Hand-over after the visit to a builder of vacuum coating chambers.

They need a ball screw linear stage that works inside the chamber. It shifts a substrate holder under the source and presses it against a mask. Their present axis stands outside and pushes through a bellows, which leaks.

**What it must do**
- Carry 40 kg lying flat over a 100 mm stroke. It is never mounted upright.
- Push 1,500 N along the travel, taken at the underside of their payload plate, and run at 250 mm/s.
- Press at full force for a third of the time with the chamber at room temperature. In a hot chamber it only shifts the load.
- Return to a position within 0.03 mm.

**Where it works**
- 10⁻⁶ Pa, -10 to +180 °C, no oil or grease, no electronics in the chamber.
- Flakes fall from above. None may drop straight onto the screw's thread or the guideway.

**What it must fit**
- At most 450 long, 70 wide and 95 mm high without leads, and 4.5 kg.
- Chamber plate: eight M5 screws from below, two rows 34 apart at 40 pitch, and two 4 mm dowels 80 apart in one row.
- Payload plate: four M4 screws at 50 x 48 and two 3 mm dowels midway, 48 apart. It is flat underneath.
- A 400 W servo comes with the stage. Its joint is the usual 60 mm servo face, so that they can change the motor: 50 mm pilot, four M5 on a 70 circle, shaft 14 x 30.
- Their drive stands outside, on 230 V. It reads the common kinds of position feedback and a winding thermometer.

**Business**
- 200 a year.
- Works cost at most 2,500 euros each, with no more than 6,000 euros of tooling in all.

**Design reasoning**

**Push, speed and 400 W**

I start with power. 1,500 N at 250 mm/s is 375 W at the carriage, and a ball screw at 90% asks 417 W of the motor. A 400 W servo gives 1.27 N m at 3,000 rpm, so full push at full speed is 4% out of reach whatever lead I choose. A 5 mm lead turns 3,000 rpm into exactly 250 mm/s and gives 2π x 1.27 / 0.005 x 0.9 = 1,440 N. A 10 mm lead would halve the push to 720 N. A 4 mm lead would reach 1,500 N but needs 3,750 rpm. I take 5 mm and report the shortfall. Peak torque of 3.8 N m makes 4,300 N, and the thrust path has to bear that.

The motor sits in line. Beside the screw, two 60 mm squares make 120 mm against 70 allowed; stacked, they break the 95 mm height. A belt would also have to live dry at 180 °C. In line, the stage comes to 406 mm.

**A load above a fixed roof**

Flakes call for a roof over screw and rail. Bellows trap gas, and a sliding strip rubs dry and makes dust of its own. I use a fixed aluminium cover, 38 wide and 2.5 thick, and let the carriage rise past it as two wings, 40 mm apart inside. The wing tops stand 4 mm above the cover, so a flat payload plate clears it.

This puts the payload face 34 mm above the screw, so the push tips the carriage: 1,500 N x 34 mm = 51 N m. Two guide blocks 43 mm apart turn it into 1.2 kN each way. With the payload's share the worse block bears 1.4 kN, a quarter of its 5.6 kN static rating; at peak thrust the margin is about 1.5. Two narrow rails would resist roll better, but they need four blocks and have to be set parallel, which the cost aim does not favour. One 24 mm wide rail under the screw does the job, laid against a milled shoulder.

The base is a channel with the rail on its floor. Its section is about 970 mm², so 198 mm of it weighs 0.52 kg in 6061. Stainless would weigh 1.5 kg and take the stage past 4.5 kg. Milling it from solid would turn over 60% of the block into chips, and a casting can hold gas in its pores. An extrusion needs one modest die for 40 m a year. The end plates, carriage and motor bracket are milled 6061, which needs no tooling at this volume.

**Steel parts in an aluminium frame**

From 20 to 180 °C, 210 mm of aluminium outgrows the steel screw by about 210 x 13 x 10⁻⁶ x 160 = 0.44 mm. So only the drive end is fixed. There, two 7000 B angular contact bearings sit back to back in the drive plate. One takes 8 kN of thrust at rest, 1.9 times the peak. The far end is a 626, held on the screw by a circlip and free to slide 0.7 mm in a stainless housing.

The plate also outgrows the bearing pair, and a rigid retainer would let go. Mine is a hardened plate that four M3 screws spring over its nose, with 0.5 mm of air under the flange. At 180 °C I estimate that 3.3 of its 5 kN of clamp are left, enough for the rated thrust but not for the peak, so the drive has to be held to rated torque in the heat. The screw's own shoulder offers a collar only 23 mm², so the collars beside the pair are hardened too.

The coupling is a bought single-disc clamp type for 5 N m. Its hubs are stainless: an aluminium bore of 14 mm would outgrow the shaft by 0.03 mm and loosen its grip. One disc pack tolerates little offset, so drive plate and motor locate in the bracket on pilots with 0.02 mm of play, and both its bores are cut in one set-up.

**A motor without air**

Stock servos bring grease and an encoder with electronics. I expect a special vacuum servo to eat much of the 2,500 euros, so I buy a frameless stator and rotor with class 240 insulation and build the case: an extruded housing, with flange, shield and cap milled. Feedback is a resolver, only windings and iron, rated 220 °C. A Pt100 in the winding lets the drive trip.

The stator is shrunk in by 0.14 mm. At 230 °C the housing outgrows it by about 52 x 11.6 x 10⁻⁶ x 210 = 0.127 mm, so 0.013 mm of grip remains, less up to 0.01 of bore tolerance, and a pin in a keyway backs it up. The price comes in the cold, where I estimate about 200 MPa in the thinnest wall of the housing. Holes raise it, and long heat lowers the yield of 275 MPa: I have to work this out, and take an alloy that stays stronger in heat if it yields, before a test: a thicker wall would be stretched almost as far.

The front bearing, a 6202, is clamped. The 6001 behind slides under a wave spring. All bearings are open, stainless and dry-lubricated. Holes run through where they can; screws and dowels in blind holes are vented, and the cap has a 7 mm vent.

Two 4 mm leads leave through milled outlets on top of the motor. In each, a hexagon ferrule takes pull, push and twist before the strain reaches the winding. Neither lead moves in use. They end in PEEK plugs for the feedthrough.

**Putting it together**

Rail and blocks go on the base first, then the carriage, then the screw with its nut loose. The drive plate carries bearings, retainer and buffer as one group. With the carriage run up to that end, the nut's screws are tightened, so the nut finds the screw's line. The end plate is set the same way at the far end; that is why only the drive plate has dowels to the base. The bracket follows, then the finished motor, then the coupling's last clamp screw, then the cover. To change a motor, one undoes that clamp and four M5, and moves the coupling to the new shaft.

**Check against the hand-over note**

- Stroke 100 mm: met, with 104 mm between the buffers.
- 40 kg: met by the guide, as worked above, with the load centred over the wings.
- 250 mm/s: met at 3,000 rpm.
- 1,500 N: missed by 4% at rated torque. It takes 1.33 N m, which the motor gives for short pushes. I set the drive's limit for each press to this; a tenth more heat cuts the 40% below to about 36%, too near a third to count on, so that test must run at 1,500 N. I have yet to ask the builder if short pushes will do; if not, the motor must be rated 1.33 N m.
- 400 W servo on 230 V: met, 1.27 N m x 314 rad/s = 399 W.
- Full force a third of the time: to be tested. In vacuum the motor loses heat only by conduction and radiation; I estimate 40% at rated torque. Shifting the load hot is also to be tested.
- 0.03 mm: missed when the temperature changes, as 160 °C more shifts the carriage on its base by up to 0.4 mm. As 12 °C are enough for 0.03 mm, my instructions have positions taught anew at each working temperature, once the motor's own heat has settled, and approached from one side to take up the nut's play. Unless the builder agrees to this, the drive must correct for temperature. At a steady temperature: to be tested. The fixed bearings are a matched pair, and I order the nut with at most 0.01 mm of play, as a loose one could use up the 0.03 mm alone. But the steel rail on an aluminium base may bow when hot; how far is to be calculated.
- 10⁻⁶ Pa and -10 to +180 °C: to be tested, the FKM buffers and grommets above all, once their gas and the water in the anodised faces are added up.
- No grease, no electronics inside: met.
- Flakes: met for a straight fall onto ball thread and rail. The side slots stay open, and so does the bracket above the coupling. Either can catch a hand while the chamber is open, so my instructions have a switch on its door act on the drive's safe-torque-off input.
- Size: met, 406 x 60 x 82 mm of 450 x 70 x 95, the height being at the outlets.
- Mass: estimated at 3.9 kg of 4.5, to be weighed.
- Chamber plate, payload plate and servo face: met cold, with M5 at 40 x 34, dowels at 80; M4 at 50 x 48, dowels at 48; pilot 50, M5 on 70, shaft 14 x 30. For a stainless chamber or payload plate, one dowel hole must become a slot, as at 180 °C the stage outgrows the first by 0.09 mm between the dowels and the second by 0.05 mm.
- 200 a year: not shown. Sawing, milling, turning and laser cutting, with few tools, suit it, but the hours must be counted.
- 2,500 euros and 6,000 of tooling: not costed; quotes are needed. The single rail, the frameless motor and tooling limited to two extrusion dies and one rubber mould serve it.

Three weak spots stay open. There is no brake, so the stage must stay lying. There are no limit switches: it homes gently against a buffer, and soft limits guard it afterwards. The buffers are sized for a runaway at rated torque, and at peak torque they bottom, so I hold the drive to the rated 1.27 N m until it has homed. Even then I estimate that 3.8 of the 4 mm left to the carriage are used, and hot rubber is softer, so the buffers must become longer and this stop be tested at 180 °C. After homing, a runaway at peak torque still needs limit switches to cut it. Instructions go with each stage for the door's wiring, the drive's torque limits and the teaching of positions. The builder must see to the door and the limits before the first run, and teach the positions at each working temperature, as chamber and drive are his.

design.py (build123d, millimetres) builds the pieces and their assembly, and ends with product, the parts list, where each made piece names the folder of its shop programs. Its other words: bodies: what moves as one, the first standing still; joins: how the copies of a body hold; joints: a tree, each at 0 in the pose drawn; stops: copies that meet at the end of a range; couples: gears, screws, belts and cables; cables: drawn only; order: each copy with the way it comes from, and how far; show: about six seconds of the product at work; stands: false if it is held, hung or bolted down; mounted: what a wall, door or bench holds; carries: the load of its use; yearly: how many are made in a year; spec: the ratings, loads, sizes and flows of such a product; drives: what moves each axis; tools: tool points with their payload; unit: two parts of one bought reducer or screw. Part 1 of 2:

FILE: design.py
"""Ball screw linear stage for vacuum: 60 mm size, 100 mm stroke, 400 W inline servo."""

from math import cos, pi, radians, sin, sqrt

from build123d import *


# ---------------------------------------------------------------- shared sizes
WIDTH = 60
HALF = WIDTH / 2
AXIS_Z = 38  # screw and motor above the underside
EDGE = 0.5  # chamfer on outer edges and lead-ins
SEAM = 0.4  # chamfer where two plates meet
BREAK = 0.3  # chamfer on small and turned pieces
FIT = 0.04  # a spigot is so much under its bore
PILOT_FIT = 0.02  # the two pilots that put motor and screw in line
SEAT = 0.01  # k5: a bearing's journal is so much over its bore
SLIP = 0.01  # h6: a journal that slides in is so much under
CLAMPED, FLOATS = 0.02, 0.03  # H7, G7: the seat of an outer ring that is clamped, or that has to slide, is so much over
PITCH = {2.5: 0.45, 3: 0.5, 4: 0.7, 5: 0.8}  # ISO metric coarse
CLEAR = {2.5: 2.9, 3: 3.4, 4: 4.5, 5: 5.5}  # ISO 273 medium
HEAD = {2.5: (4.5, 2), 3: (5.5, 2.5), 4: (7, 3), 5: (8.5, 4)}  # ISO 4762: head, key
SUNK_D, SUNK_KEY = 6.72, 2  # ISO 10642 M3: head, key
SPRING_WASHER_D, SPRING_WASHER_T = 7, 1.2  # DIN 7980 M4
WASHER_D, WASHER_T = 6, 0.5  # ISO 7089 M2.5
SAFETY_3, SAFETY_8 = (5.5, 3.2, 0.45), (13, 8.4, 0.8)  # serrated safety washers, drawn flat
BUTTON_D, BUTTON_H, BUTTON_KEY = 4.7, 1.4, 1.5  # ISO 7380 M2.5
VENT, VENT_FLAT = 0.3, 0.2  # in blind holes: a screw's bore, as a share of its size, and the flat along a dowel
RUN_OUT = 2  # pitches of drilled hole under a blind thread
PIN_D, PIN_L, PIN_SEAT = 3, 10, 5.5  # ISO 2338 dowels and their blind holes
PIN_FIT = 0.02  # a dowel's hole is reamed so much under to grip, or over to slide

# ---------------------------------------------------------------- base and guide
BASE_L, BASE_H, WALL = 198, 43, 3.5
WALL_Y, WALL_SLOPE_Z = 22.5, 37.5  # under their rims the walls thicken inward at 45 degrees
LINE_Z, LINE_DEPTH = 18, 0.6  # V line along each side
FLOOR, LEDGE_Y, LEDGE_Z = 8.5, 21, 16  # floor, and the ledge at the foot of each wall
RAIL_W, RAIL_H, RAIL_L = 24, 8.5, 196  # 12 size wide miniature rail
RAIL_Z, RAIL_ROOM = 6.5, 1  # its seat, and the room on the side away from the shoulder
RAIL_START, RAIL_END, RAIL_PITCH, RAIL_HOLES = 1, 13, 40, 5
RAIL_SINK_D, RAIL_SINK = 8, 4.5
RAIL_X = [RAIL_START + RAIL_END + RAIL_PITCH * i for i in range(RAIL_HOLES)]
# Two standard blocks without end seals, C 3.9 kN and C0 5.6 kN each, take the thrust's pitch moment as a couple: 1.4 kN at most at rated load.
BLOCK_W, BLOCK_L, BLOCK_STEEL_L, BLOCK_H, BLOCK_GAP = 40, 42, 31, 14, 3.4
BLOCK_HOLES, BLOCK_THREAD = (15, 28), 3.6  # along and across
BLOCK_X = (-18, 25)  # from the middle of the wings; the second stands out from under the carriage
BLOCK_PATTERN = [(i * BLOCK_HOLES[0] / 2, j * BLOCK_HOLES[1] / 2) for i in (-1, 1) for j in (-1, 1)]
MOUNT_PITCH, MOUNT_Y = 40, 17  # eight M5 from below
MOUNT_HOLES = [(BASE_L / 2 + MOUNT_PITCH * i, s * MOUNT_Y) for i in (-1.5, -0.5, 0.5, 1.5) for s in (-1, 1)]
MOUNT_PIN_D = 4
MOUNT_PINS = [(BASE_L / 2 + s * MOUNT_PITCH, MOUNT_Y) for s in (-1, 1)]
END_SCREW_Y = 25.5  # six M4 through each plate into the base's ends, at 2.5 N m for 3.4 kN each
SIDE_SCREWS = [(s * END_SCREW_Y, 14) for s in (-1, 1)]
WALL_SCREWS = [(s * END_SCREW_Y, 35) for s in (-1, 1)]  # beside the screw's axis, where the thrust acts
FLOOR_SCREWS = [(s * 15.5, FLOOR / 2) for s in (-1, 1)]
END_SCREWS = SIDE_SCREWS + FLOOR_SCREWS + WALL_SCREWS
BASE_PINS = [(s * 23, 5.5) for s in (-1, 1)]  # the drive plate only: the end plate is set to the screw
END_THREAD = 12

# ---------------------------------------------------------------- end plates and cover
PLATE_T, PLATE_R = 10, 5
PLATE_LIFT = 0.3  # the plates end short of the mounting face, so that only the base bears on the machine
NOTCH_W, NOTCH_DEPTH = 8, 4.5  # open pockets for the heads of the end screws
WALL_SINK_D = 7.4  # counterbores of the upper two
SWITCH_Z, SWITCH_THREAD = 26, 6  # M3 in each side, for a switch rail
COVER_W, COVER_T, COVER_R = 38, 2.5, 2
COVER_LAP, COVER_PLAY = 7, 0.2
COVER_L = BASE_L + 2 * COVER_LAP
COVER_SCREW_IN, COVER_SCREW_Y, COVER_THREAD = 3, 6, 6.3
BOSS_D, BOSS_H = 34, 10  # the bearing boss is the bracket's pilot; its bore runs through, to be cut with the motor's, and leaves a fine seam
LIP_D, LIP_T = 22, 3
RETAINER_W, RETAINER_T, RETAINER_R = 35, 2.5, 1  # square flange of the fixed pair's retainer
RETAINER_L, NOSE_D = 4, 25.6  # its nose bears on the outer ring and leaves the flange room to spring
RETAINER_PITCH, RETAINER_THREAD = 26, 6  # four M3
RETAINER_SCREWS = [(i * RETAINER_PITCH / 2, j * RETAINER_PITCH / 2) for i in (-1, 1) for j in (-1, 1)]
DISC_D, DISC_T, DISC_PCD = 40, 3.5, 32  # flange of the floating housing
DISC_ROOM, SLEEVE_D = 40.4, 23  # its recess and its seat in the end plate
BUFFER_D, BUFFER_H, BUFFER_BORE = 32, 7, 21  # the bore leaves the rubber room to bulge, clear of the screw
BUFFER_WEB, BEAD_BORE = 1.2, 15  # a thin web carries its bead
CATCH_D, CATCH_T, BEAD_D, BEAD_END = 17.4, 0.8, 18.8, 1.8  # the bead snaps behind a lip in retainer or housing

# ---------------------------------------------------------------- bearings: bore, inner ring, outer ring, outside, width
FIXED = (10, 15.1, 21, 26, 8)  # 7000 B, 40 degrees: C 4.65 kN, and 8 kN of thrust at rest
FLOATING = (6, 10.2, 15, 19, 6)  # 626
FRONT = (15, 21.4, 28.6, 35, 11)  # 6202
REAR = (12, 17.1, 23, 28, 8)  # 6001
TRACK_R, TRACK_DEPTH = 1.2, 0.4  # raceways
FIXED_START = PLATE_T + BOSS_H - LIP_T - 2 * FIXED[4]  # the pair, from the plate's inner face
FLOATING_START = 2.5
COLLAR_D, COLLAR_BORE, COLLAR_L = 14, 10.02, 2
LOCKNUT_AF, LOCKNUT_L, LOCKNUT_PITCH = 19, 6.5, 1  # M10 x 1
PAD_D, PAD_T, GRUB_L = 2.4, 1.5, 3
SHAFT_CLIP = (5.7, 8.3, 0.7, 0.8)  # DIN 471 6: groove, outside, thickness, groove's width

# ---------------------------------------------------------------- ball screw and carriage
SCREW_D, LEAD, GROOVE_R, ROOT_D = 12, 5, 1.25, 9.9
LAND_D, STUB_D = 9, 8
NUT_D, NUT_L, NUT_FLANGE_D, NUT_FLANGE_T = 22, 35, 42, 7
NUT_FLATS, NUT_FOOT = 28, 17  # the flange stands upright, with a third flat over the guide block
NUT_PCD, NUT_ANGLE, NUT_SINK_D, NUT_SINK, NUT_THREAD = 32, 60, 7.6, 4.2, 11
NUT_ROOM = 22.5  # right through the carriage; the nut has play, and is set to the screw
NUT_HOLES = [(i * NUT_PCD / 2 * cos(radians(NUT_ANGLE)), j * NUT_PCD / 2 * sin(radians(NUT_ANGLE))) for i in (-1, 1) for j in (-1, 1)]
WING_L, WING_T, WING_Y = 80, 8, 24
WING_TOP, WING_BOTTOM, SADDLE_TOP = 34, 15, 25  # above the screw
BODY_W, OVERHANG = 50, 10  # the wings overhang the nut's flange
KEEL_W, KEEL_TOP = 43, 0.5  # between the base's walls the body is narrower, under a 45 degree slope
BODY_BOTTOM = RAIL_Z + BLOCK_H - AXIS_Z
DATUM_H = 2  # rib that lies against the blocks' sides
WING_PITCH, WING_THREAD = 25, 8
WING_HOLES = [(i * WING_PITCH, j * WING_Y) for i in (-1, 1) for j in (-1, 1)]
WING_PINS = [(0, j * WING_Y) for j in (-1, 1)]
FLAG_X, FLAG_Z, FLAG_THREAD = 6, 26, 5  # M3 pair for a switch flag
BLOCK_SCREWS = [(block + x, y) for block in BLOCK_X for x, y in BLOCK_PATTERN]
BLOCK_SEAT, SINK_D = 14.5, 6  # seat of their heads; counterbore for M3

# ---------------------------------------------------------------- bracket and coupling
BRACKET_L, FLANGE_T, BRACKET_R = 64, 10, 2
WEB_T, WEB_H, WINDOW_R = 8, 28, 3.5
WEB_RUN_OUT = 4.5  # the chamfers along the webs end so far from the flanges
BRACKET_PITCH = 34
BRACKET_SCREWS = [(i * BRACKET_PITCH / 2, j * BRACKET_PITCH / 2) for i in (-1, 1) for j in (-1, 1)]
BRACKET_PIN = (0, -24)
KEY_WAY_D = 5.5  # lets a straight key reach the bracket's screws
PILOT_D, PILOT_H, MOTOR_PCD = 50, 3, 70  # 60 mm servo flange
HUB_D, HUB_L, HUB_GAP = 32, 12.5, 3  # single-disc clamp coupling, 32 x 28
SLIT_W, SLIT_Z, SAW_D = 1.2, 3.9, 25
SAW_END = -1  # the radial slit runs on past the bore, and leaves the steel jaw a hinge
CLAMP_X, CLAMP_Z, CLAMP_SEAT, CLAMP_SINK_D, CLAMP_THREAD = 11, 8.8, 5, 5.8, 7.8
HUB_PCD, HUB_HEAD_ROOM = 24, 5
PACK_D, PACK_BORE, PACK_T, BUSH_D = 31, 15, 0.6, 5.5
HUB_TURN = 25  # where the slits end, from upright

# ---------------------------------------------------------------- motor; lengths count from its mounting face
MOTOR_FLANGE_T, EAR_T, EAR_R = 12, 9.5, 3
HOUSING_L, SHIELD_T, CAP_L, CAP_EDGE = 80, 7.5, 24.5, 1.5
SHIELD_AT = MOTOR_FLANGE_T + HOUSING_L
CAP_AT = SHIELD_AT + SHIELD_T
FLAT, RELIEF, RELIEF_R, RELIEF_FLOOR = 18, 20, 4.75, 2.5  # corner reliefs for the flange screws
BAND, BAND_DEPTH = 10, 0.6  # shallow band along each side of the housing
TIE_OUT, TIE_ASIDE, TIE_NOTCH_W, TIE_THREAD = 26, 16, 6.2, 10
TIE_SCREWS = [(-TIE_OUT, TIE_ASIDE), (TIE_ASIDE, TIE_OUT), (TIE_OUT, -TIE_ASIDE), (-TIE_ASIDE, -TIE_OUT)]
CAP_SCREWS = [(-x, y) for x, y in TIE_SCREWS]
CAP_NOTCH_DEPTH, SHIELD_SINK = 5, 3.5
CASE_PIN, CASE_PIN_D, CASE_PIN_IN, CASE_PIN_SEAT = (11, -27), 2.5, 4, 5  # clocks flange, housing, shield and cap
STATOR_D, STATOR_AT, STACK_L, SHRINK = 52, 27, 50, 0.14  # the seat is bored to its stack within 0.01, and stays tight to 230 C
# Two pins under the power outlet back up the shrink fit. The first is in before the stator,
# whose keyway runs over it; the second goes in behind the stack. Each: along, across, how far sunk
STATOR_PINS, STATOR_PIN_L = [(71, 0, 0), (STATOR_AT + STACK_L + 2, 7.5, 1.5)], 5
KEYWAY_W, KEYWAY_DEPTH = 3.2, 1.2  # stamped in the laminations
YOKE_D, AIR_D, TEETH, TOOTH_W, SHOE_T = 45, 29, 12, 4, 1.5
COIL_W, COIL_H, END_TURN, STAR_D, STAR_L = 8.2, 5.7, 7, 48, 4
STAR_AT = STATOR_AT + STACK_L + END_TURN - 1.5  # the ring of the coils' connections
SENSOR_D, SENSOR_L, SENSOR_AT, SENSOR_TURN, SENSOR_WIRE = 2, 12, 67, 75, 0.8  # Pt100 between two coils
ROTOR_D, ROTOR_BORE, MAGNET_T, POLES, ROTOR_PRESS = 28, 17, 2.5, 10, 0.03
FRONT_BORE, SPIGOT_L = 51, 3
FRONT_RELIEF_D, FRONT_RELIEF, SHAFT_HOLE = 29, 1, 16
FRONT_END = MOTOR_FLANGE_T + SPIGOT_L
FRONT_AT = FRONT_END - FRONT[4]
REAR_AT = SHIELD_AT - SPIGOT_L
WAVE_D, WAVE_BORE, WAVE_T, WAVE_GAP, WAVE_PRELOAD, WAVES = 27.5, 23, 0.4, 1, 0.7, 3  # 50 N; the hot housing takes 0.2 off the preload
SHIELD_HOLE, NECK_D = 22, 47
RESOLVER_D, RESOLVER_AT, RESOLVER_RING, RESOLVER_COIL_D, RESOLVER_L = 37, 101, 10, 31, 16  # size 15
RESOLVER_AIR_D, RESOLVER_ROTOR_D, RESOLVER_BORE, RESOLVER_ROTOR_L = 20.6, 20, 9.5, 14
RING_D, RING_BORE, RING_T, RING_PCD, RING_HOLE, RING_THREAD = 46.5, 32, 1.5, 41.5, 2.7, 7.5  # clamp rings
NIP = 0.15  # what a ring clamps stands so much proud of its seat, and springs it
SHAFT_D, SHAFT_OUT = 14, 30  # 400 W servo shaft
SHAFT_COLLAR_D, SHAFT_WAIST_D, SHAFT_NECK_D = 20, 16, 11
TAIL_D, TAIL_PITCH, TAIL_L, TAIL_RUN_OUT, TAIL_NUT = 8, 0.75, 5, 2.5, (13, 4)  # ISO 4035 M8 x 0.75
CAP_WALL, VENT_D = 3, 7

# ---------------------------------------------------------------- outlets and leads
OUTLET_W, OUTLET_TOP_W, OUTLET_H, OUTLET_FOOT, OUTLET_BEVEL = 30, 24, 14, 4.5, 5.5
OUTLET_SCREW_Y, OUTLET_NOTCH_W, OUTLET_WALL, OUTLET_ROOM_W, ROOM_R = 12, 6.2, 4, 15.6, 3
OUTLET_DEEP, OUTLET_SHALLOW = (6.5, 11.5), (3, 7)  # rooms: wall behind, height
EARTH_Y, EARTH_BAY, EARTH_TURN = -7.5, 7, 25  # M3 earth screw in a bay of the power outlet
LUG_D, LUG_T, LUG_L, BARREL_D, BARREL_L, CORE_D = 5.5, 0.6, 8, 2.4, 4, 1.3  # its ring terminal and core
# "bays" lie behind the front wall: width, from and to across, height; "way" is the width of the lead's slot in the case
POWER_OUTLET = {"at": 68, "length": 24, "screw": 13.5, "exit": (0, 4.5), "rooms": [OUTLET_SHALLOW], "bays": [(EARTH_BAY, EARTH_Y, 0, OUTLET_SHALLOW[1])], "way": 9}
FEEDBACK_OUTLET = {"at": CAP_AT, "length": 22, "screw": 12.5, "exit": (5.5, 9), "rooms": [OUTLET_SHALLOW, OUTLET_DEEP], "bays": [], "way": 7}
EARTH_AT = POWER_OUTLET["at"] + OUTLET_WALL + EARTH_BAY / 2
LEAD_D, LEAD_BEND = 4, 12
GROMMET_D, GROMMET_RIM_D, GROMMET_RIM = 6, 7, 0.8
GROMMET_END = OUTLET_WALL + GROMMET_RIM
# A hexagon ferrule is crimped on each lead and lies in a bay of its outlet: the front wall takes a pull, the roof a twist, the lower room behind a push.
FERRULE_AF, FERRULE_L = 7.5, 3
BAY_W, BAY_REACH, BAY_PLAY = 5.5, 3, 0.15
POWER_WAY, FEEDBACK_WAY = 80.5, GROMMET_END + LEAD_BEND  # where the slots end; they are open to the housing's rear and the cap's front
ROUND_PLUG, FLAT_PLUG = (16, 36), (31, 15, 36)

# ---------------------------------------------------------------- places along the stage
X_DRIVE = -PLATE_T  # inner face of the drive plate
X_FAR = X_DRIVE - BASE_L  # inner face of the end plate
X_CARRIAGE = -128
X_NUT = X_CARRIAGE - WING_L / 2 + OVERHANG - NUT_FLANGE_T
X_FIXED = X_DRIVE + FIXED_START
X_LOCKNUT = X_FIXED + 2 * FIXED[4] + COLLAR_L
X_FLOATING = X_FAR - FLOATING_START
X_COUPLING = 34
X_MOTOR = BRACKET_L
X_RETAINER = X_FIXED - RETAINER_L
FAR_STOP = X_FAR + BUFFER_H - X_NUT
NEAR_STOP = X_RETAINER - BUFFER_H - (X_CARRIAGE + WING_L / 2)
STROKE = 100
OVERRUN = (NEAR_STOP - FAR_STOP - STROKE) / 2

UP = (Align.CENTER, Align.CENTER, Align.MIN)
DOWN = (Align.CENTER, Align.CENTER, Align.MAX)
UNDER = Plane((0, 0, 0), (1, 0, 0), (0, 0, -1))  # the face at z = 0, seen from below


# ================================================================ features
def square_on_circle(pcd, start=45):
    """Four points on a pitch circle."""
    return [(pcd / 2 * cos(radians(start + 90 * i)), pcd / 2 * sin(radians(start + 90 * i))) for i in range(4)]


def about_axis(points):
    """Points given above the underside, as seen from the screw's axis."""
    return [(y, z - AXIS_Z) for y, z in points]


def flipped(points):
    """Points of the plan, as seen from below."""
    return [(x, -y) for x, y in points]


def mirrored(half):
    """A whole outline from its right half, which runs upward."""
    return [*half, *((-x, *rest) for x, *rest in reversed(half))]


def outline(corners):
    """A sketch through corners (x, y) or (x, y, radius)."""
    with BuildSketch() as sketch:
        with BuildLine():
            Polyline([corner[:2] for corner in corners], close=True)
        make_face()
        for x, y, radius in (corner for corner in corners if len(corner) == 3):
            fillet(sketch.vertices().sort_by_distance((x, y, 0))[0], radius)
    return sketch.sketch


def above(z):
    """A face at that height, seen from above."""
    return Plane.XY.offset(z)


def holes(plane, points, d, depth):
    """Holes from a face into the piece."""
    with Locations(plane), Locations(*points):
        Cylinder(d / 2, depth, align=DOWN, mode=Mode.SUBTRACT)


def countersinks(plane, points, d):
    """90 degree countersinks of that diameter."""
    with Locations(plane), Locations(*points):
        Cone(0, d / 2, d / 2, align=DOWN, mode=Mode.SUBTRACT)


def tap_drill(size):
    return round(size - PITCH[size], 2)


def drill_depth(size, thread):
    return thread + RUN_OUT * PITCH[size]


def tapped(plane, points, size, thread):
    """Blind threads, with the drilled run-out under them."""
    holes(plane, points, size, thread)
    holes(plane, points, tap_drill(size), drill_depth(size, thread))


def outward(x, y):
    """The way from a screw near the rim to the nearest side, in degrees."""
    return (0 if x > 0 else 180) if abs(x) > abs(y) else (90 if y > 0 else 270)


def cornerward(x, y):
    """The way from it along that side to the nearest corner."""
    return (90 if y > 0 else 270) if abs(x) > abs(y) else (0 if x > 0 else 180)


def notches(plane, points, width, depth, way=outward):
    """Pockets for screw heads, open that way."""
    for x, y in points:
        with BuildSketch() as notch:
            with Locations(Location((x, y), way(x, y))), Locations((width, 0)):
                SlotCenterToCenter(2 * width, width)
        extrude(plane * notch.sketch, amount=depth, dir=-plane.z_dir, mode=Mode.SUBTRACT)


def slot(plane, start, end, width, depth):
    """A slot with round ends, from a face into the piece."""
    with BuildSketch() as plan:
        SlotCenterPoint(((start[0] + end[0]) / 2, (start[1] + end[1]) / 2), end, width)
    extrude(plane * plan.sketch, amount=depth, dir=-plane.z_dir, mode=Mode.SUBTRACT)


def turned(profile, mode=Mode.ADD):
    """A body of revolution about z, from points (diameter, z)."""
    revolve(Plane.XZ * outline([(d / 2, z) for d, z in profile]), Axis.Z, mode=mode)


def ring(outside, bore, length, edge=0):
    """A plain ring that stands on z = 0."""
    with BuildPart() as part:
        Cylinder(outside / 2, length, align=UP)
        Hole(bore / 2)
        if edge:
            chamfer(part.edges().filter_by(GeomType.CIRCLE), edge)
    return part.part


def rims(part, *heights):
    """The outer edges of the end faces at those heights."""
    faces = [face for face in part.faces().filter_by(Plane.XY) if any(abs(face.center().Z - z) < 1e-6 for z in heights)]
    return [edge for face in faces for edge in face.outer_wire().edges()]


# ================================================================ frame
BASE_SECTION = mirrored([
    (HALF - EDGE, 0), (HALF, EDGE),
    (HALF, LINE_Z - LINE_DEPTH), (HALF - LINE_DEPTH, LINE_Z), (HALF, LINE_Z + LINE_DEPTH),
    (HALF, BASE_H - EDGE), (HALF - EDGE, BASE_H), (HALF - WALL + EDGE, BASE_H), (HALF - WALL, BASE_H - EDGE),
    (HALF - WALL, WALL_SLOPE_Z + HALF - WALL - WALL_Y), (WALL_Y, WALL_SLOPE_Z), (WALL_Y, LEDGE_Z + WALL_Y - LEDGE_Y), (LEDGE_Y, LEDGE_Z),
    (LEDGE_Y, FLOOR + EDGE), (LEDGE_Y - EDGE, FLOOR),
])


def make_base():
    """Extruded channel with a milled underside; x runs from its far end."""
    with BuildPart() as base:
        extrude(Plane.YZ * outline(BASE_SECTION), amount=BASE_L, dir=(1, 0, 0))
        with Locations((0, RAIL_W / 2, RAIL_Z)):  # rail seat with its datum shoulder
            Box(BASE_L, RAIL_W + RAIL_ROOM, FLOOR, align=(Align.MIN, Align.MAX, Align.MIN), mode=Mode.SUBTRACT)
        holes(above(RAIL_Z), [(x, 0) for x in RAIL_X], 4, RAIL_Z)
        holes(above(FLOOR), MOUNT_HOLES, 5, FLOOR)
        holes(above(FLOOR), MOUNT_PINS, MOUNT_PIN_D, FLOOR)
        for end in (Plane.YZ.offset(BASE_L), Plane((0, 0, 0), (0, -1, 0), (-1, 0, 0))):
            tapped(end, END_SCREWS, 4, END_THREAD)
        holes(Plane.YZ.offset(BASE_L), BASE_PINS, PIN_D - PIN_FIT, PIN_SEAT)
    return base.part


PLATE_OUTLINE = mirrored([(HALF, PLATE_LIFT - AXIS_Z, EDGE), (HALF, HALF, PLATE_R)])
PLATE_SCREWS, NOTCHED_SCREWS, SUNK_SCREWS = about_axis(END_SCREWS), about_axis(SIDE_SCREWS + FLOOR_SCREWS), about_axis(WALL_SCREWS)
RECESS = mirrored([(COVER_W / 2 + COVER_PLAY, -COVER_LAP), (COVER_W / 2 + COVER_PLAY, COVER_LAP + COVER_PLAY, COVER_R)])
COVER_HOLES = [(s * COVER_SCREW_Y, COVER_SCREW_IN) for s in (-1, 1)]
DISC_SCREWS = square_on_circle(DISC_PCD, 0)


def plate_blank():
    """What both end plates share; z runs from the inner face outward, about the screw's axis."""
    top = Plane((0, HALF, 0), (-1, 0, 0), (0, 1, 0))
    with BuildPart() as plate:
        extrude(outline(PLATE_OUTLINE), amount=PLATE_T)
        chamfer(rims(plate, 0, PLATE_T), SEAM)
        holes(above(PLATE_T), PLATE_SCREWS, CLEAR[4], PLATE_T)
        notches(above(PLATE_T), NOTCHED_SCREWS, NOTCH_W, NOTCH_DEPTH)
        holes(above(PLATE_T), SUNK_SCREWS, WALL_SINK_D, NOTCH_DEPTH)
        extrude(top * outline(RECESS), amount=COVER_T, dir=(0, -1, 0), mode=Mode.SUBTRACT)
        tapped(top.offset(-COVER_T), COVER_HOLES, 3, COVER_THREAD)
        for s in (-1, 1):
            tapped(Plane((s * HALF, SWITCH_Z - AXIS_Z, PLATE_T / 2), z_dir=(s, 0, 0)), [(0, 0)], 3, SWITCH_THREAD)
    return plate.part


FIXED_SEAT, PILOT_BOSS = FIXED[3] + SLIP, BOSS_D - PILOT_FIT


def make_drive_plate():
    top = PLATE_T + BOSS_H
    with BuildPart() as plate:
        add(plate_blank())
        turned([(0, PLATE_T), (PILOT_BOSS, PLATE_T), (PILOT_BOSS, top - EDGE), (PILOT_BOSS - 2 * EDGE, top), (0, top)])
        turned([(0, 0), (FIXED_SEAT + 2 * EDGE, 0), (FIXED_SEAT, EDGE), (FIXED_SEAT, top - LIP_T), (LIP_D, top - LIP_T), (LIP_D, top), (0, top)], Mode.SUBTRACT)
        tapped(UNDER, RETAINER_SCREWS, 3, RETAINER_THREAD)
        holes(UNDER, flipped(about_axis(BASE_PINS)), PIN_D + PIN_FIT, PIN_SEAT)
        holes(above(PLATE_T), BRACKET_SCREWS, 4, PLATE_T)
        holes(above(PLATE_T), [BRACKET_PIN], PIN_D - PIN_FIT, PIN_SEAT)
    return plate.part


def make_end_plate():
    with BuildPart() as plate:
        add(plate_blank())
        turned([(0, 0), (DISC_ROOM + 2 * EDGE, 0), (DISC_ROOM, EDGE), (DISC_ROOM, DISC_T), (SLEEVE_D + 2 * EDGE, DISC_T), (SLEEVE_D, DISC_T + EDGE), (SLEEVE_D, PLATE_T), (0, PLATE_T)], Mode.SUBTRACT)
        holes(above(PLATE_T), DISC_SCREWS, 3, PLATE_T)
    return plate.part


COVER_OUTLINE = mirrored([(COVER_L / 2, -COVER_W / 2, COVER_R), (COVER_L / 2, COVER_W / 2, COVER_R)])
COVER_SCREWS = [(s * (BASE_L / 2 + inward), y) for s in (-1, 1) for y, inward in COVER_HOLES]


def make_cover():
    with BuildPart() as cover:
        extrude(outline(COVER_OUTLINE), amount=COVER_T)
        chamfer(rims(cover, COVER_T), BREAK)
        holes(above(COVER_T), COVER_SCREWS, CLEAR[3], COVER_T)
        countersinks(above(COVER_T), COVER_SCREWS, SUNK_D)
    return cover.part


# turned outsides of the two pieces that carry a buffer; z runs from its seat
NOSE = [(NOSE_D, 0), (NOSE_D, RETAINER_L - BREAK), (NOSE_D - 2 * BREAK, RETAINER_L)]
HOUSING = [(DISC_D - 2 * BREAK, 0), (DISC_D, BREAK), (DISC_D, DISC_T), (SLEEVE_D - FIT, DISC_T), (SLEEVE_D - FIT, PLATE_T - BREAK), (SLEEVE_D - FIT - 2 * BREAK, PLATE_T)]


def catch_bore(end):
    """Their bore, from the other end to the lip that holds the buffer."""
    bore = FLOATING[3] + FLOATS
    return [(bore + 2 * BREAK, end), (bore, end - BREAK), (bore, CATCH_T), (CATCH_D, CATCH_T)]


def catch_ring(profile):
    with BuildPart() as blank:
        turned([*profile, *catch_bore(profile[-1][1]), (CATCH_D, BREAK), (CATCH_D + 2 * BREAK, 0)])
    return blank.part


def make_retainer():
    """Four screws, tightened crosswise to 1.1 N m, spring it over its nose: it keeps the fixed pair against the boss's lip as the plate grows with heat"""
    with BuildPart() as retainer:
        with BuildSketch():
            RectangleRounded(RETAINER_W, RETAINER_W, RETAINER_R)
            Circle(NOSE_D / 2, mode=Mode.SUBTRACT)
        extrude(amount=RETAINER_T)
        add(catch_ring(NOSE))
        holes(UNDER, RETAINER_SCREWS, CLEAR[3], RETAINER_T)
        countersinks(UNDER, RETAINER_SCREWS, SUNK_D)
    return retainer.part


def make_floating_housing():
    """A steel seat in which the far bearing slides as screw and base grow apart."""
    with BuildPart() as housing:
        add(catch_ring(HOUSING))
        holes(UNDER, DISC_SCREWS, CLEAR[3], DISC_T)
        countersinks(UNDER, DISC_SCREWS, SUNK_D)
    return housing.part


def make_buffer():
    """A hard rubber ring. A run at full speed and load, with the motor still at rated torque, squeezes it by 3.8 of the 4 mm that the carriage has left."""
    with BuildPart() as buffer:
        turned([(BEAD_BORE, -BUFFER_WEB), (BUFFER_BORE, -BUFFER_WEB), (BUFFER_BORE, -BUFFER_H), (BUFFER_D - 2 * EDGE, -BUFFER_H), (BUFFER_D, EDGE - BUFFER_H), (BUFFER_D, 0),
                (CATCH_D, 0), (CATCH_D, CATCH_T), (BEAD_D, CATCH_T), (BEAD_D, CATCH_T + BREAK), (CATCH_D - 2 * BREAK, BEAD_END), (BEAD_BORE, BEAD_END)])
    return buffer.part


def make_collar():
    return ring(COLLAR_D, COLLAR_BORE, COLLAR_L)


# ================================================================ carriage
WING_IN, WING_OUT = WING_Y - WING_T / 2, WING_Y + WING_T / 2
BODY_START = OVERHANG - WING_L / 2
SLOPE_TOP = KEEL_TOP + (BODY_W - KEEL_W) / 2
CARRIAGE_SECTION = [
    (-KEEL_W / 2, BODY_BOTTOM), (BLOCK_W / 2, BODY_BOTTOM), (BLOCK_W / 2, BODY_BOTTOM - DATUM_H), (KEEL_W / 2, BODY_BOTTOM - DATUM_H),
    *mirrored([(KEEL_W / 2, KEEL_TOP), (BODY_W / 2, SLOPE_TOP), (BODY_W / 2, WING_BOTTOM), (WING_OUT, WING_BOTTOM), (WING_OUT, WING_TOP), (WING_IN, WING_TOP), (WING_IN, SADDLE_TOP)]),
]


def make_carriage():
    """About the screw's axis, under the middle of the wings."""
    nut_face = Plane((BODY_START, 0, 0), (0, -1, 0), (-1, 0, 0))
    with BuildPart() as carriage:
        extrude(Plane.YZ * outline(CARRIAGE_SECTION), amount=WING_L / 2, both=True)
        with Locations((BODY_START, 0, WING_BOTTOM)):
            Box(OVERHANG, WIDTH, WIDTH, align=(Align.MAX, Align.CENTER, Align.MAX), mode=Mode.SUBTRACT)
            Box(OVERHANG, 2 * WING_IN, WIDTH, align=(Align.MAX, Align.CENTER, Align.CENTER), mode=Mode.SUBTRACT)
        chamfer(rims(carriage, WING_TOP), EDGE)
        holes(nut_face, [(0, 0)], NUT_ROOM, WING_L)
        for face in (nut_face, Plane.YZ.offset(WING_L / 2)):
            countersinks(face, [(0, 0)], NUT_ROOM + 2 * EDGE)
        tapped(nut_face, NUT_HOLES, 4, NUT_THREAD)
        holes(above(SADDLE_TOP), BLOCK_SCREWS, CLEAR[3], SADDLE_TOP - BODY_BOTTOM)
        holes(above(SADDLE_TOP), BLOCK_SCREWS, SINK_D, SADDLE_TOP - BLOCK_SEAT)
        tapped(above(WING_TOP), WING_HOLES, 4, WING_THREAD)
        countersinks(above(WING_TOP), WING_HOLES, 4 + 2 * EDGE)
        holes(above(WING_TOP), WING_PINS, PIN_D, PIN_SEAT)
        countersinks(above(WING_TOP), WING_PINS, PIN_D + 2 * EDGE)
        for s in (-1, 1):
            side = Plane((0, s * WING_OUT, FLAG_Z), (1, 0, 0), (0, s, 0))
            tapped(side, [(-FLAG_X, 0), (FLAG_X, 0)], 3, FLAG_THREAD)
    return carriage.part


# ================================================================ bracket
STAGE_FLANGE = mirrored([(HALF, -HALF, EDGE), (HALF, HALF, PLATE_R)])
SERVO_FLANGE = mirrored([(HALF, -HALF, BRACKET_R), (HALF, HALF, BRACKET_R)])
WINDOW = mirrored([(HALF - WEB_T, FLANGE_T, WINDOW_R), (HALF - WEB_T, BRACKET_L - FLANGE_T, WINDOW_R)])
MOTOR_SCREWS = square_on_circle(MOTOR_PCD)


def edge_break(plane, start, end):
    """A seam's chamfer along an edge of that face, with the cutter's run-out at both ends."""
    with BuildSketch() as plan:
        SlotCenterPoint(((start[0] + end[0]) / 2, (start[1] + end[1]) / 2), end, 2 * (SEAM + EDGE))
    extrude(plane * plan.sketch, amount=SEAM + EDGE / 2, dir=-plane.z_dir, taper=45, mode=Mode.SUBTRACT)


# the cutter's lines, across and along, and how far their face is from the axis: the flanges' inner edges, the webs' outer edges
BRACKET_BREAKS = [
    *(((-HALF, along), (HALF, along), HALF) for along in (FLANGE_T + EDGE, BRACKET_L - FLANGE_T - EDGE)),
    *(((s * (HALF + EDGE), FLANGE_T + WEB_RUN_OUT), (s * (HALF + EDGE), BRACKET_L - FLANGE_T - WEB_RUN_OUT), WEB_H / 2) for s in (-1, 1)),
]


def make_bracket():
    """Two flanges and two webs from one block; z runs from the drive plate to the motor."""
    inner = BRACKET_L - FLANGE_T
    with BuildPart() as bracket:
        extrude(outline(STAGE_FLANGE), amount=FLANGE_T)
        extrude(above(inner) * outline(SERVO_FLANGE), amount=FLANGE_T)
        chamfer(rims(bracket, 0, BRACKET_L), SEAM)
        with Locations((0, 0, FLANGE_T)):
            Box(WIDTH, WEB_H, inner - FLANGE_T, align=UP)
        extrude(Plane.XZ * outline(WINDOW), amount=WEB_H, both=True, mode=Mode.SUBTRACT)
        for s in (-1, 1):
            for start, end, height in BRACKET_BREAKS:
                edge_break(Plane((0, s * height, 0), (-s, 0, 0), (0, s, 0)), start, end)
        holes(UNDER, [(0, 0)], BOSS_D, FLANGE_T)
        countersinks(UNDER, [(0, 0)], BOSS_D + 2 * EDGE)
        holes(above(FLANGE_T), BRACKET_SCREWS, CLEAR[4], FLANGE_T)
        holes(UNDER, flipped([BRACKET_PIN]), PIN_D + PIN_FIT, PIN_SEAT)
        holes(above(BRACKET_L), [(0, 0)], PILOT_D, FLANGE_T + WINDOW_R)
        countersinks(above(BRACKET_L), [(0, 0)], PILOT_D + 2 * EDGE)
        holes(above(BRACKET_L), BRACKET_SCREWS, KEY_WAY_D, FLANGE_T)
        holes(above(BRACKET_L), MOTOR_SCREWS, 5, FLANGE_T)
    return bracket.part


# ================================================================ motor
def case_outline(relief, side=()):
    """The motor's square section with that relief in each corner, and what the two sides add."""
    corner = [(HALF, FLAT), (HALF - RELIEF + FLAT, RELIEF), *relief, (RELIEF, HALF - RELIEF + FLAT), (FLAT, HALF)]
    upper = [*side, *corner]
    return mirrored([*((x, -y, *rest) for x, y, *rest in reversed(upper)), *upper])


CASE = case_outline([(RELIEF, RELIEF, RELIEF_R)])
HOUSING_SECTION = case_outline([(RELIEF + RELIEF_FLOOR, RELIEF), (RELIEF, RELIEF + RELIEF_FLOOR)], [(HALF - BAND_DEPTH, BAND - BAND_DEPTH), (HALF, BAND)])
EARS = mirrored([(HALF, -HALF, EAR_R), (HALF, HALF, EAR_R)])
RING_SCREWS = square_on_circle(RING_PCD)
FRONT_SEAT, REAR_SEAT = FRONT[3] + CLAMPED, REAR[3] + FLOATS


def spigot(d, root, tip, fit=FIT):
    """Profile of a spigot from its root to its chamfered tip."""
    lead = EDGE if tip > root else -EDGE
    return [(0, root), (d - fit, root), (d - fit, tip - lead), (d - fit - 2 * EDGE, tip), (0, tip)]


def make_motor_flange():
    end, seat = FRONT_END - NIP, FRONT_SEAT
    with BuildPart() as flange:
        extrude(outline(EARS), amount=EAR_T)
        chamfer(rims(flange, 0), SEAM)
        extrude(above(EAR_T) * outline(CASE), amount=MOTOR_FLANGE_T - EAR_T)
        turned(spigot(PILOT_D, 0, -PILOT_H, PILOT_FIT))
        turned(spigot(FRONT_BORE, MOTOR_FLANGE_T, end))
        turned([(0, -PILOT_H), (SHAFT_HOLE, -PILOT_H), (SHAFT_HOLE, FRONT_AT - FRONT_RELIEF), (FRONT_RELIEF_D, FRONT_AT - FRONT_RELIEF), (FRONT_RELIEF_D, FRONT_AT),
                (seat, FRONT_AT), (seat, end - EDGE), (seat + 2 * EDGE, end), (0, end)], Mode.SUBTRACT)
        tapped(above(end), RING_SCREWS, 2.5, RING_THREAD)
        holes(UNDER, MOTOR_SCREWS, CLEAR[5], EAR_T)
        holes(UNDER, flipped(TIE_SCREWS), CLEAR[3], MOTOR_FLANGE_T)
        notches(UNDER, flipped(TIE_SCREWS), TIE_NOTCH_W, NOTCH_DEPTH)
        holes(above(MOTOR_FLANGE_T), [CASE_PIN], CASE_PIN_D + PIN_FIT, CASE_PIN_SEAT)
    return flange.part


CASE_TOP = Plane((0, HALF, 0), (0, 0, 1), (0, 1, 0))
CASE_THROUGH = 12  # depth that opens a hole in the top into the bore


def outlet_screws(outlet, start=None):
    """An outlet's screws, along and across; from its own front, or from a piece that begins at start."""
    along = outlet["screw"] + (0 if start is None else outlet["at"] - start)
    return [(along, s * OUTLET_SCREW_Y) for s in (-1, 1)]


def make_motor_housing():
    shoulder = STATOR_AT - MOTOR_FLANGE_T
    with BuildPart() as housing:
        extrude(outline(HOUSING_SECTION), amount=HOUSING_L)
        turned([(0, 0), (FRONT_BORE + 2 * EDGE, 0), (FRONT_BORE, EDGE), (FRONT_BORE, shoulder), (STATOR_D, shoulder),
                (STATOR_D, HOUSING_L - EDGE), (STATOR_D + 2 * EDGE, HOUSING_L), (0, HOUSING_L)], Mode.SUBTRACT)
        tapped(UNDER, flipped(TIE_SCREWS), 3, TIE_THREAD)
        holes(UNDER, flipped([CASE_PIN]), CASE_PIN_D - PIN_FIT, CASE_PIN_SEAT)
        tapped(above(HOUSING_L), TIE_SCREWS, 3, TIE_THREAD)
        holes(above(HOUSING_L), [CASE_PIN], CASE_PIN_D - PIN_FIT, CASE_PIN_SEAT)
        slot(CASE_TOP, (POWER_WAY - MOTOR_FLANGE_T, 0), (HOUSING_L, 0), POWER_OUTLET["way"], CASE_THROUGH)
        holes(CASE_TOP, [(along - MOTOR_FLANGE_T, across) for along, across, _ in STATOR_PINS], PIN_D - PIN_FIT, CASE_THROUGH)
        holes(CASE_TOP, [(EARTH_AT - MOTOR_FLANGE_T, EARTH_Y)], 3, CASE_THROUGH)
        holes(CASE_TOP, outlet_screws(POWER_OUTLET, MOTOR_FLANGE_T), 2.5, CASE_THROUGH)
    return housing.part


NECK_END = RESOLVER_AT + RESOLVER_RING - NIP - SHIELD_AT
WAVE_SEAT = REAR[4] + WAVE_GAP - SPIGOT_L


def make_rear_shield():
    seat, floor = REAR_SEAT, RESOLVER_AT - SHIELD_AT
    with BuildPart() as shield:
        extrude(outline(CASE), amount=SHIELD_T)
        turned(spigot(STATOR_D, 0, -SPIGOT_L))
        turned(spigot(NECK_D, SHIELD_T, NECK_END))
        turned([(0, -SPIGOT_L), (seat + 2 * EDGE, -SPIGOT_L), (seat, EDGE - SPIGOT_L), (seat, WAVE_SEAT), (SHIELD_HOLE, WAVE_SEAT), (SHIELD_HOLE, floor),
                (RESOLVER_D, floor), (RESOLVER_D, NECK_END - BREAK), (RESOLVER_D + 2 * BREAK, NECK_END), (0, NECK_END)], Mode.SUBTRACT)
        holes(above(SHIELD_T), TIE_SCREWS, CLEAR[3], SHIELD_T)
        holes(above(SHIELD_T), TIE_SCREWS, SINK_D, SHIELD_SINK)
        holes(above(SHIELD_T), CAP_SCREWS, 3, SHIELD_T)
        holes(above(SHIELD_T), [CASE_PIN], CASE_PIN_D + PIN_FIT, SHIELD_T)
        tapped(above(NECK_END), RING_SCREWS, 2.5, RING_THREAD)
    return shield.part


def make_rear_cap():
    depth, aside = CAP_L - CAP_WALL, FEEDBACK_OUTLET["exit"][0]
    with BuildPart() as cap:
        extrude(outline(CASE), amount=CAP_L)
        chamfer(rims(cap, CAP_L), CAP_EDGE)
        turned([(0, 0), (NECK_D + 2 * EDGE, 0), (NECK_D, EDGE), (NECK_D, depth), (VENT_D, depth), (VENT_D, CAP_L), (0, CAP_L)], Mode.SUBTRACT)
        holes(above(CAP_L), CAP_SCREWS, CLEAR[3], CAP_L)
        for way in (outward, cornerward):
            notches(above(CAP_L), CAP_SCREWS, TIE_NOTCH_W, CAP_NOTCH_DEPTH, way)
        holes(UNDER, flipped([CASE_PIN]), CASE_PIN_D + PIN_FIT, CASE_PIN_SEAT)
        slot(CASE_TOP, (0, aside), (FEEDBACK_WAY, aside), FEEDBACK_OUTLET["way"], CASE_THROUGH)
        holes(CASE_TOP, outlet_screws(FEEDBACK_OUTLET, CAP_AT), 2.5, CASE_THROUGH)
    return cap.part


TAIL_AT = RESOLVER_AT + RESOLVER_ROTOR_L
SHAFT_STEPS = [  # diameter, and where it ends
    (SHAFT_D - SLIP, 0), (FRONT[0] + SEAT, FRONT_END), (SHAFT_COLLAR_D, STATOR_AT), (ROTOR_BORE + ROTOR_PRESS, STATOR_AT + STACK_L),
    (SHAFT_WAIST_D, REAR_AT), (REAR[0] + SEAT, REAR_AT + REAR[4]), (SHAFT_NECK_D, RESOLVER_AT), (RESOLVER_BORE - 2 * SLIP, TAIL_AT - TAIL_RUN_OUT), (TAIL_D, TAIL_AT + TAIL_L),
]


def stepped(steps, start, edge=BREAK):
    """Profile (diameter, z) of a stepped shaft, with a lead-in on each outer corner that has room for one."""
    profile, sizes = [], [0, *(d for d, _ in steps), 0]
    for before, (d, end), after in zip(sizes, steps, sizes[2:]):
        profile += [(d - 2 * edge, start), (d, start + edge)] if d - before > 2 * edge else [(d, start)]
        profile += [(d, end - edge), (d - 2 * edge, end)] if d - after > 2 * edge else [(d, end)]
        start = end
    return profile


def make_motor_shaft():
    with BuildPart() as shaft:
        turned([(0, -SHAFT_OUT), *stepped(SHAFT_STEPS, -SHAFT_OUT), (0, TAIL_AT + TAIL_L)])
    return shaft.part


def make_clamp_ring():
    """One clamps the front bearing, one the resolver's stator"""
    with BuildPart() as clamp:
        add(ring(RING_D, RING_BORE, RING_T))
        holes(above(RING_T), RING_SCREWS, RING_HOLE, RING_T)
    return clamp.part


def outlet_plan(length):
    side, corner = OUTLET_W / 2, length - OUTLET_BEVEL
    return [(0, -side), (corner, -side), (length, OUTLET_BEVEL - side), (length, side - OUTLET_BEVEL), (corner, side), (0, side)]


def outlet_room(length, wall):
    side = OUTLET_ROOM_W / 2
    return [(x, y, ROOM_R) for x, y in ((OUTLET_WALL, -side), (length - wall, -side), (length - wall, side), (OUTLET_WALL, side))]


def outlet_bays(outlet):
    """Its own, and the ferrule's."""
    aside, height = outlet["exit"]
    return [*outlet["bays"], (BAY_W, aside - BAY_REACH, aside + BAY_REACH, height + FERRULE_AF / 2 + BAY_PLAY)]


def cable_outlet(outlet):
    """A hood that turns a lead forward; x runs back from its front, z up from its seat."""
    length = outlet["length"]
    section = mirrored([(OUTLET_W / 2, 0), (OUTLET_W / 2, OUTLET_FOOT), (OUTLET_TOP_W / 2, OUTLET_H)])
    slope = [(length, OUTLET_FOOT), (length, OUTLET_H), (length - OUTLET_BEVEL, OUTLET_H)]
    with BuildPart() as hood:
        extrude(outline(outlet_plan(length)), amount=OUTLET_H)
        extrude(Plane.YZ * outline(section), amount=length, dir=(1, 0, 0), mode=Mode.INTERSECT)
        extrude(Plane.XZ * outline(slope), amount=OUTLET_W, both=True, mode=Mode.SUBTRACT)
        for wall, height in outlet["rooms"]:
            extrude(outline(outlet_room(length, wall)), amount=height, mode=Mode.SUBTRACT)
        for width, start, end, height in outlet_bays(outlet):
            slot(above(height), (OUTLET_WALL + width / 2, start), (OUTLET_WALL + width / 2, end), width, height)
        holes(above(OUTLET_H), outlet_screws(outlet), CLEAR[2.5], OUTLET_H)
        for x, y in outlet_screws(outlet):
            notches(above(OUTLET_H).shift_origin((x, 0, OUTLET_H)), [(0, y)], OUTLET_NOTCH_W, OUTLET_H - OUTLET_FOOT)
        holes(Plane.YZ.offset(GROMMET_END), [outlet["exit"]], GROMMET_D, GROMMET_END)
    return hood.part


def make_power_outlet():
    return cable_outlet(POWER_OUTLET)


def make_feedback_outlet():
    return cable_outlet(FEEDBACK_OUTLET)


# ================================================================ bought units
def make_rail():
    with BuildPart() as rail:
        with BuildSketch(Plane.YZ):
            Rectangle(RAIL_W, RAIL_H, align=(Align.CENTER, Align.MIN))
            chamfer(vertices(), EDGE)
            with Locations(*((s * RAIL_W / 2, RAIL_H - 2.5) for s in (-1, 1))):
                Circle(1, mode=Mode.SUBTRACT)  # raceways
        extrude(amount=RAIL_L)
        places = [(x - RAIL_START, 0) for x in RAIL_X]
        holes(above(RAIL_H), places, CLEAR[4], RAIL_H)
        holes(above(RAIL_H), places, RAIL_SINK_D, RAIL_SINK)
    return rail.part


def make_guide_block():
    """Steel body and end caps; z from the rail's underside."""
    with BuildPart() as block:
        with Locations((0, 0, BLOCK_GAP)):
            Box(BLOCK_STEEL_L, BLOCK_W, BLOCK_H - BLOCK_GAP, align=UP)
            Box(BLOCK_L - 2, BLOCK_W - 1, BLOCK_H - BLOCK_GAP - 0.5, align=UP)
        with BuildSketch(Plane.YZ):
            Rectangle(RAIL_W + 0.1, RAIL_H + 0.05, align=(Align.CENTER, Align.MIN))
            with Locations(*((s * RAIL_W / 2, RAIL_H - 2.5) for s in (-1, 1))):
                Circle(0.96, mode=Mode.SUBTRACT)  # the rows of balls
        extrude(amount=BLOCK_L, both=True, mode=Mode.SUBTRACT)
        holes(above(BLOCK_H), BLOCK_PATTERN, 3, BLOCK_THREAD)
        with Locations(*((s * (BLOCK_L / 2 - 1), y, (RAIL_H + BLOCK_H) / 2) for s in (-1, 1) for y in (-BLOCK_HOLES[1] / 2, 0, BLOCK_HOLES[1] / 2))):
            Cylinder(1.8, 2, rotation=(0, 90, 0))  # the end caps' screws and lubricant plugs
    return block.part


THREAD_START, THREAD_END = X_FAR + 1, X_FIXED - COLLAR_L
LOCK_THREAD = (X_LOCKNUT - 1.5, X_LOCKNUT + LOCKNUT_L + 1.5)

def make_ball_screw():
    """z is the stage's x. The groove runs out over the far shoulder, where the nut is put on."""
    groove_d, _, _, groove_w = SHAFT_CLIP
    clip = X_FLOATING - FLOATING[4]
    steps = [(FLOATING[0], clip - groove_w), (groove_d, clip), (FLOATING[0], X_FLOATING), (LAND_D, THREAD_START), (SCREW_D, THREAD_END),
             (FIXED[0], LOCK_THREAD[1]), (STUB_D - SLIP, X_COUPLING - HUB_GAP / 2)]
    start, centre = X_FAR - PLATE_T, ROOT_D / 2 + GROOVE_R
    with BuildPart() as turn:
        with BuildLine():
            Helix(LEAD, LEAD, centre)
        with BuildSketch(Plane.XZ), Locations((centre, 0)):
            Circle(GROOVE_R)
        sweep(is_frenet=True)
    with BuildPart() as screw:
        turned([(0, start), *stepped(steps, start), (0, steps[-1][1])])
        with Locations(*((0, 0, THREAD_START + 3 + LEAD * i) for i in range(-1, int((THREAD_END - THREAD_START - 6) / LEAD)))):
            add(turn.part, rotation=(0, 0, 90), mode=Mode.SUBTRACT)
    return screw.part


def make_ball_nut():
    with BuildPart() as nut:
        with BuildSketch():
            Circle(NUT_FLANGE_D / 2)
            with Locations((0, -NUT_FOOT)):
                Rectangle(NUT_FLATS, NUT_FLANGE_D, align=(Align.CENTER, Align.MIN), mode=Mode.INTERSECT)
        extrude(amount=NUT_FLANGE_T)
        turned(spigot(NUT_D, NUT_FLANGE_T, NUT_L))
        Hole(SCREW_D / 2 + 0.05)
        holes(above(NUT_FLANGE_T), NUT_HOLES, CLEAR[4], NUT_FLANGE_T)
        holes(above(NUT_SINK), NUT_HOLES, NUT_SINK_D, NUT_SINK)
        for i in range(3):  # the deflectors, sunk under the body's face
            way = Vector(1, 0, 0).rotate(Axis.Z, 90 + 120 * i)
            holes(Plane(way * NUT_D / 2 + Vector(0, 0, NUT_FLANGE_T + 6 + 6.5 * i), z_dir=way), [(0, 0)], 8, 1.2)
    return nut.part


HUB_BOLTS = [(s * HUB_PCD / 2, 0) for s in (-1, 1)]
HUB_WAYS = [(0, s * HUB_PCD / 2) for s in (-1, 1)]


def coupling_hub(bore):
    """A clamp hub; z runs from the face at the discs, away from them. Two slits free a jaw, which one screw draws shut."""
    across = Plane((CLAMP_X, 0, CLAMP_Z), (1, 0, 0), (0, 1, 0))
    with BuildPart() as hub:
        add(ring(HUB_D, bore, HUB_L, BREAK))
        holes(UNDER, HUB_WAYS, HUB_HEAD_ROOM, HUB_L)
        holes(across.offset(HUB_D / 2), [(0, 0)], CLAMP_SINK_D, HUB_D / 2 - CLAMP_SEAT)
        holes(across.offset(CLAMP_SEAT), [(0, 0)], CLEAR[3], CLAMP_SEAT)
        tapped(across, [(0, 0)], 3, CLAMP_THREAD)
        with Locations((0, 0, SLIT_Z)):
            Box(HUB_D, HUB_D, SLIT_W, align=(Align.CENTER, Align.MAX, Align.MIN), mode=Mode.SUBTRACT)
        with BuildSketch(Plane.XZ):  # the radial slit, with the saw's run-out
            with Locations((SAW_END + HUB_D / 2, SLIT_Z + SAW_D / 2)):
                SlotCenterToCenter(HUB_D, SAW_D)
        extrude(amount=SLIT_W / 2, both=True, mode=Mode.SUBTRACT)
    return hub.part


def make_screw_hub():
    return coupling_hub(STUB_D)


def make_motor_hub():
    return coupling_hub(SHAFT_D)


def make_disc_pack():
    """The leaves, with the bushes and bolts that tie them to each hub in turn; z = 0 in their middle."""
    head, seat = HEAD[2.5][0], -PACK_T / 2 - WASHER_T
    with BuildPart() as bolt:
        turned([(0, HUB_GAP / 2), (BUSH_D, HUB_GAP / 2), (BUSH_D, seat), (head, seat), (head, seat - 2.5), (0, seat - 2.5)])
    with BuildPart() as pack:
        with Locations((0, 0, -PACK_T / 2)):
            add(ring(PACK_D, PACK_BORE, PACK_T))
        for points, turn in ((HUB_BOLTS, 0), (HUB_WAYS, 180)):
            with Locations(*points):
                add(bolt.part, rotation=(turn, 0, 0))
    return pack.part


def make_inner_ring(size):
    bore, shoulder, _, _, width = size
    with BuildPart() as inner:
        add(ring(shoulder, bore, width))
        with Locations((0, 0, width / 2)):
            Torus(shoulder / 2 + TRACK_R - TRACK_DEPTH, TRACK_R, mode=Mode.SUBTRACT)
    return inner.part


def make_outer_ring(size):
    """With its row of balls and their cage."""
    _, shoulder, rim, outside, width = size
    with BuildPart() as outer:
        turned([(shoulder + 0.1, 0.3), (rim, 0.3), (rim, 0), (outside, 0), (outside, width), (rim, width), (rim, width - 0.3), (shoulder + 0.1, width - 0.3)])
        with Locations((0, 0, width / 2)):
            Torus(shoulder / 2 + TRACK_R - TRACK_DEPTH, TRACK_R - 0.02)
    return outer.part


def make_locknut():
    with BuildPart() as nut:
        with BuildSketch():
            RegularPolygon(LOCKNUT_AF / 2, 6, major_radius=False)
            Circle(LOCKNUT_AF / 2 + 1, mode=Mode.INTERSECT)
        extrude(amount=LOCKNUT_L)
        Hole(FIXED[0] / 2)
        holes(Plane((0, LOCKNUT_AF / 2, LOCKNUT_L / 2), z_dir=(0, 1, 0)), [(0, 0)], 3, LOCKNUT_AF / 2)
    return nut.part


def make_pad():
    with BuildPart() as pad:
        Cylinder(PAD_D / 2, PAD_T, align=UP)
    return pad.part


def make_circlip():
    bore, outside, thickness, _ = SHAFT_CLIP
    with BuildPart() as clip:
        add(ring(outside, bore, thickness))
        Box(1, outside, 2 * thickness, align=(Align.CENTER, Align.MIN, Align.CENTER), mode=Mode.SUBTRACT)
    return clip.part


def make_wave_spring():
    """At its free height; it stands WAVE_PRELOAD higher than its gap."""
    swing, turns = (WAVE_GAP + WAVE_PRELOAD - WAVE_T) / 2, [2 * pi * i / 36 for i in range(36)]
    corners = ((WAVE_BORE, 0), (WAVE_D, 0), (WAVE_D, WAVE_T), (WAVE_BORE, WAVE_T))
    with BuildPart() as spring:
        edges = [Edge.make_spline([Vector(d / 2 * cos(t), d / 2 * sin(t), z + swing * (1 + cos(WAVES * t))) for t in turns], periodic=True,
                                  parameters=list(range(len(turns) + 1))) for d, z in corners]
        add(Solid(Shell([Face.make_surface_from_curves(a, b) for a, b in zip(edges, edges[1:] + edges[:1])])).fix())
    return spring.part


def make_stator():
    with BuildPart() as stator:
        with BuildSketch():
            Circle((STATOR_D + SHRINK) / 2)
            Circle(YOKE_D / 2, mode=Mode.SUBTRACT)
            with PolarLocations(AIR_D / 2 - 1, TEETH):
                Rectangle((YOKE_D - AIR_D) / 2 + 2, TOOTH_W, align=(Align.MIN, Align.CENTER))
                Rectangle(SHOE_T + 1, TOOTH_W + 2, align=(Align.MIN, Align.CENTER))
            Circle(AIR_D / 2, mode=Mode.SUBTRACT)
            with Locations((0, STATOR_D / 2)):
                Rectangle(KEYWAY_W, 2 * KEYWAY_DEPTH, mode=Mode.SUBTRACT)
        extrude(amount=STACK_L)
    return stator.part


def make_winding():
    """A coil on each tooth, and the ring of their connections."""
    with BuildPart() as coil:
        with BuildSketch(Plane.YZ.offset(AIR_D / 2 + SHOE_T + 0.2)), Locations((0, STACK_L / 2)):
            SlotOverall(STACK_L + 2 * END_TURN, COIL_W, rotation=90)
            Rectangle(TOOTH_W, STACK_L, mode=Mode.SUBTRACT)
        extrude(amount=COIL_H)
    with BuildPart() as winding:
        with PolarLocations(0, TEETH):
            add(coil.part)
        with Locations((0, 0, STAR_AT - STATOR_AT)):
            add(ring(STAR_D, STAR_D - 2 * COIL_H, STAR_L, 1))
    return winding.part


def make_sensor():
    with BuildPart() as sensor:
        Cylinder(SENSOR_D / 2, SENSOR_L, align=UP)
    return sensor.part


def make_rotor():
    with BuildPart() as rotor:
        with BuildSketch():
            Circle(ROTOR_D / 2)
            with PolarLocations(ROTOR_D / 2, POLES):
                Rectangle(2 * MAGNET_T, 1, mode=Mode.SUBTRACT)  # gaps between the magnets
            Circle(ROTOR_BORE / 2, mode=Mode.SUBTRACT)
        extrude(amount=STACK_L)
    return rotor.part


def make_resolver_stator():
    with BuildPart() as stator:
        turned([(RESOLVER_AIR_D, 0), (RESOLVER_D - FIT, 0), (RESOLVER_D - FIT, RESOLVER_RING), (RESOLVER_COIL_D, RESOLVER_RING), (RESOLVER_COIL_D, RESOLVER_L),
                (RESOLVER_AIR_D + 2, RESOLVER_L), (RESOLVER_AIR_D + 2, RESOLVER_ROTOR_L), (RESOLVER_AIR_D, RESOLVER_ROTOR_L)])
    return stator.part


def make_grommet():
    with BuildPart() as grommet:
        turned([(LEAD_D, -GROMMET_RIM), (GROMMET_RIM_D, -GROMMET_RIM), (GROMMET_RIM_D, 0), (GROMMET_D, 0),
                (GROMMET_D, OUTLET_WALL), (GROMMET_RIM_D, OUTLET_WALL), (GROMMET_RIM_D, GROMMET_END), (LEAD_D, GROMMET_END)])
    return grommet.part


def make_ferrule():
    """As crimped."""
    with BuildPart() as ferrule:
        with BuildSketch():
            RegularPolygon(FERRULE_AF / 2, 6, major_radius=False, rotation=30)
            Circle(LEAD_D / 2, mode=Mode.SUBTRACT)
        extrude(amount=FERRULE_L)
    return ferrule.part
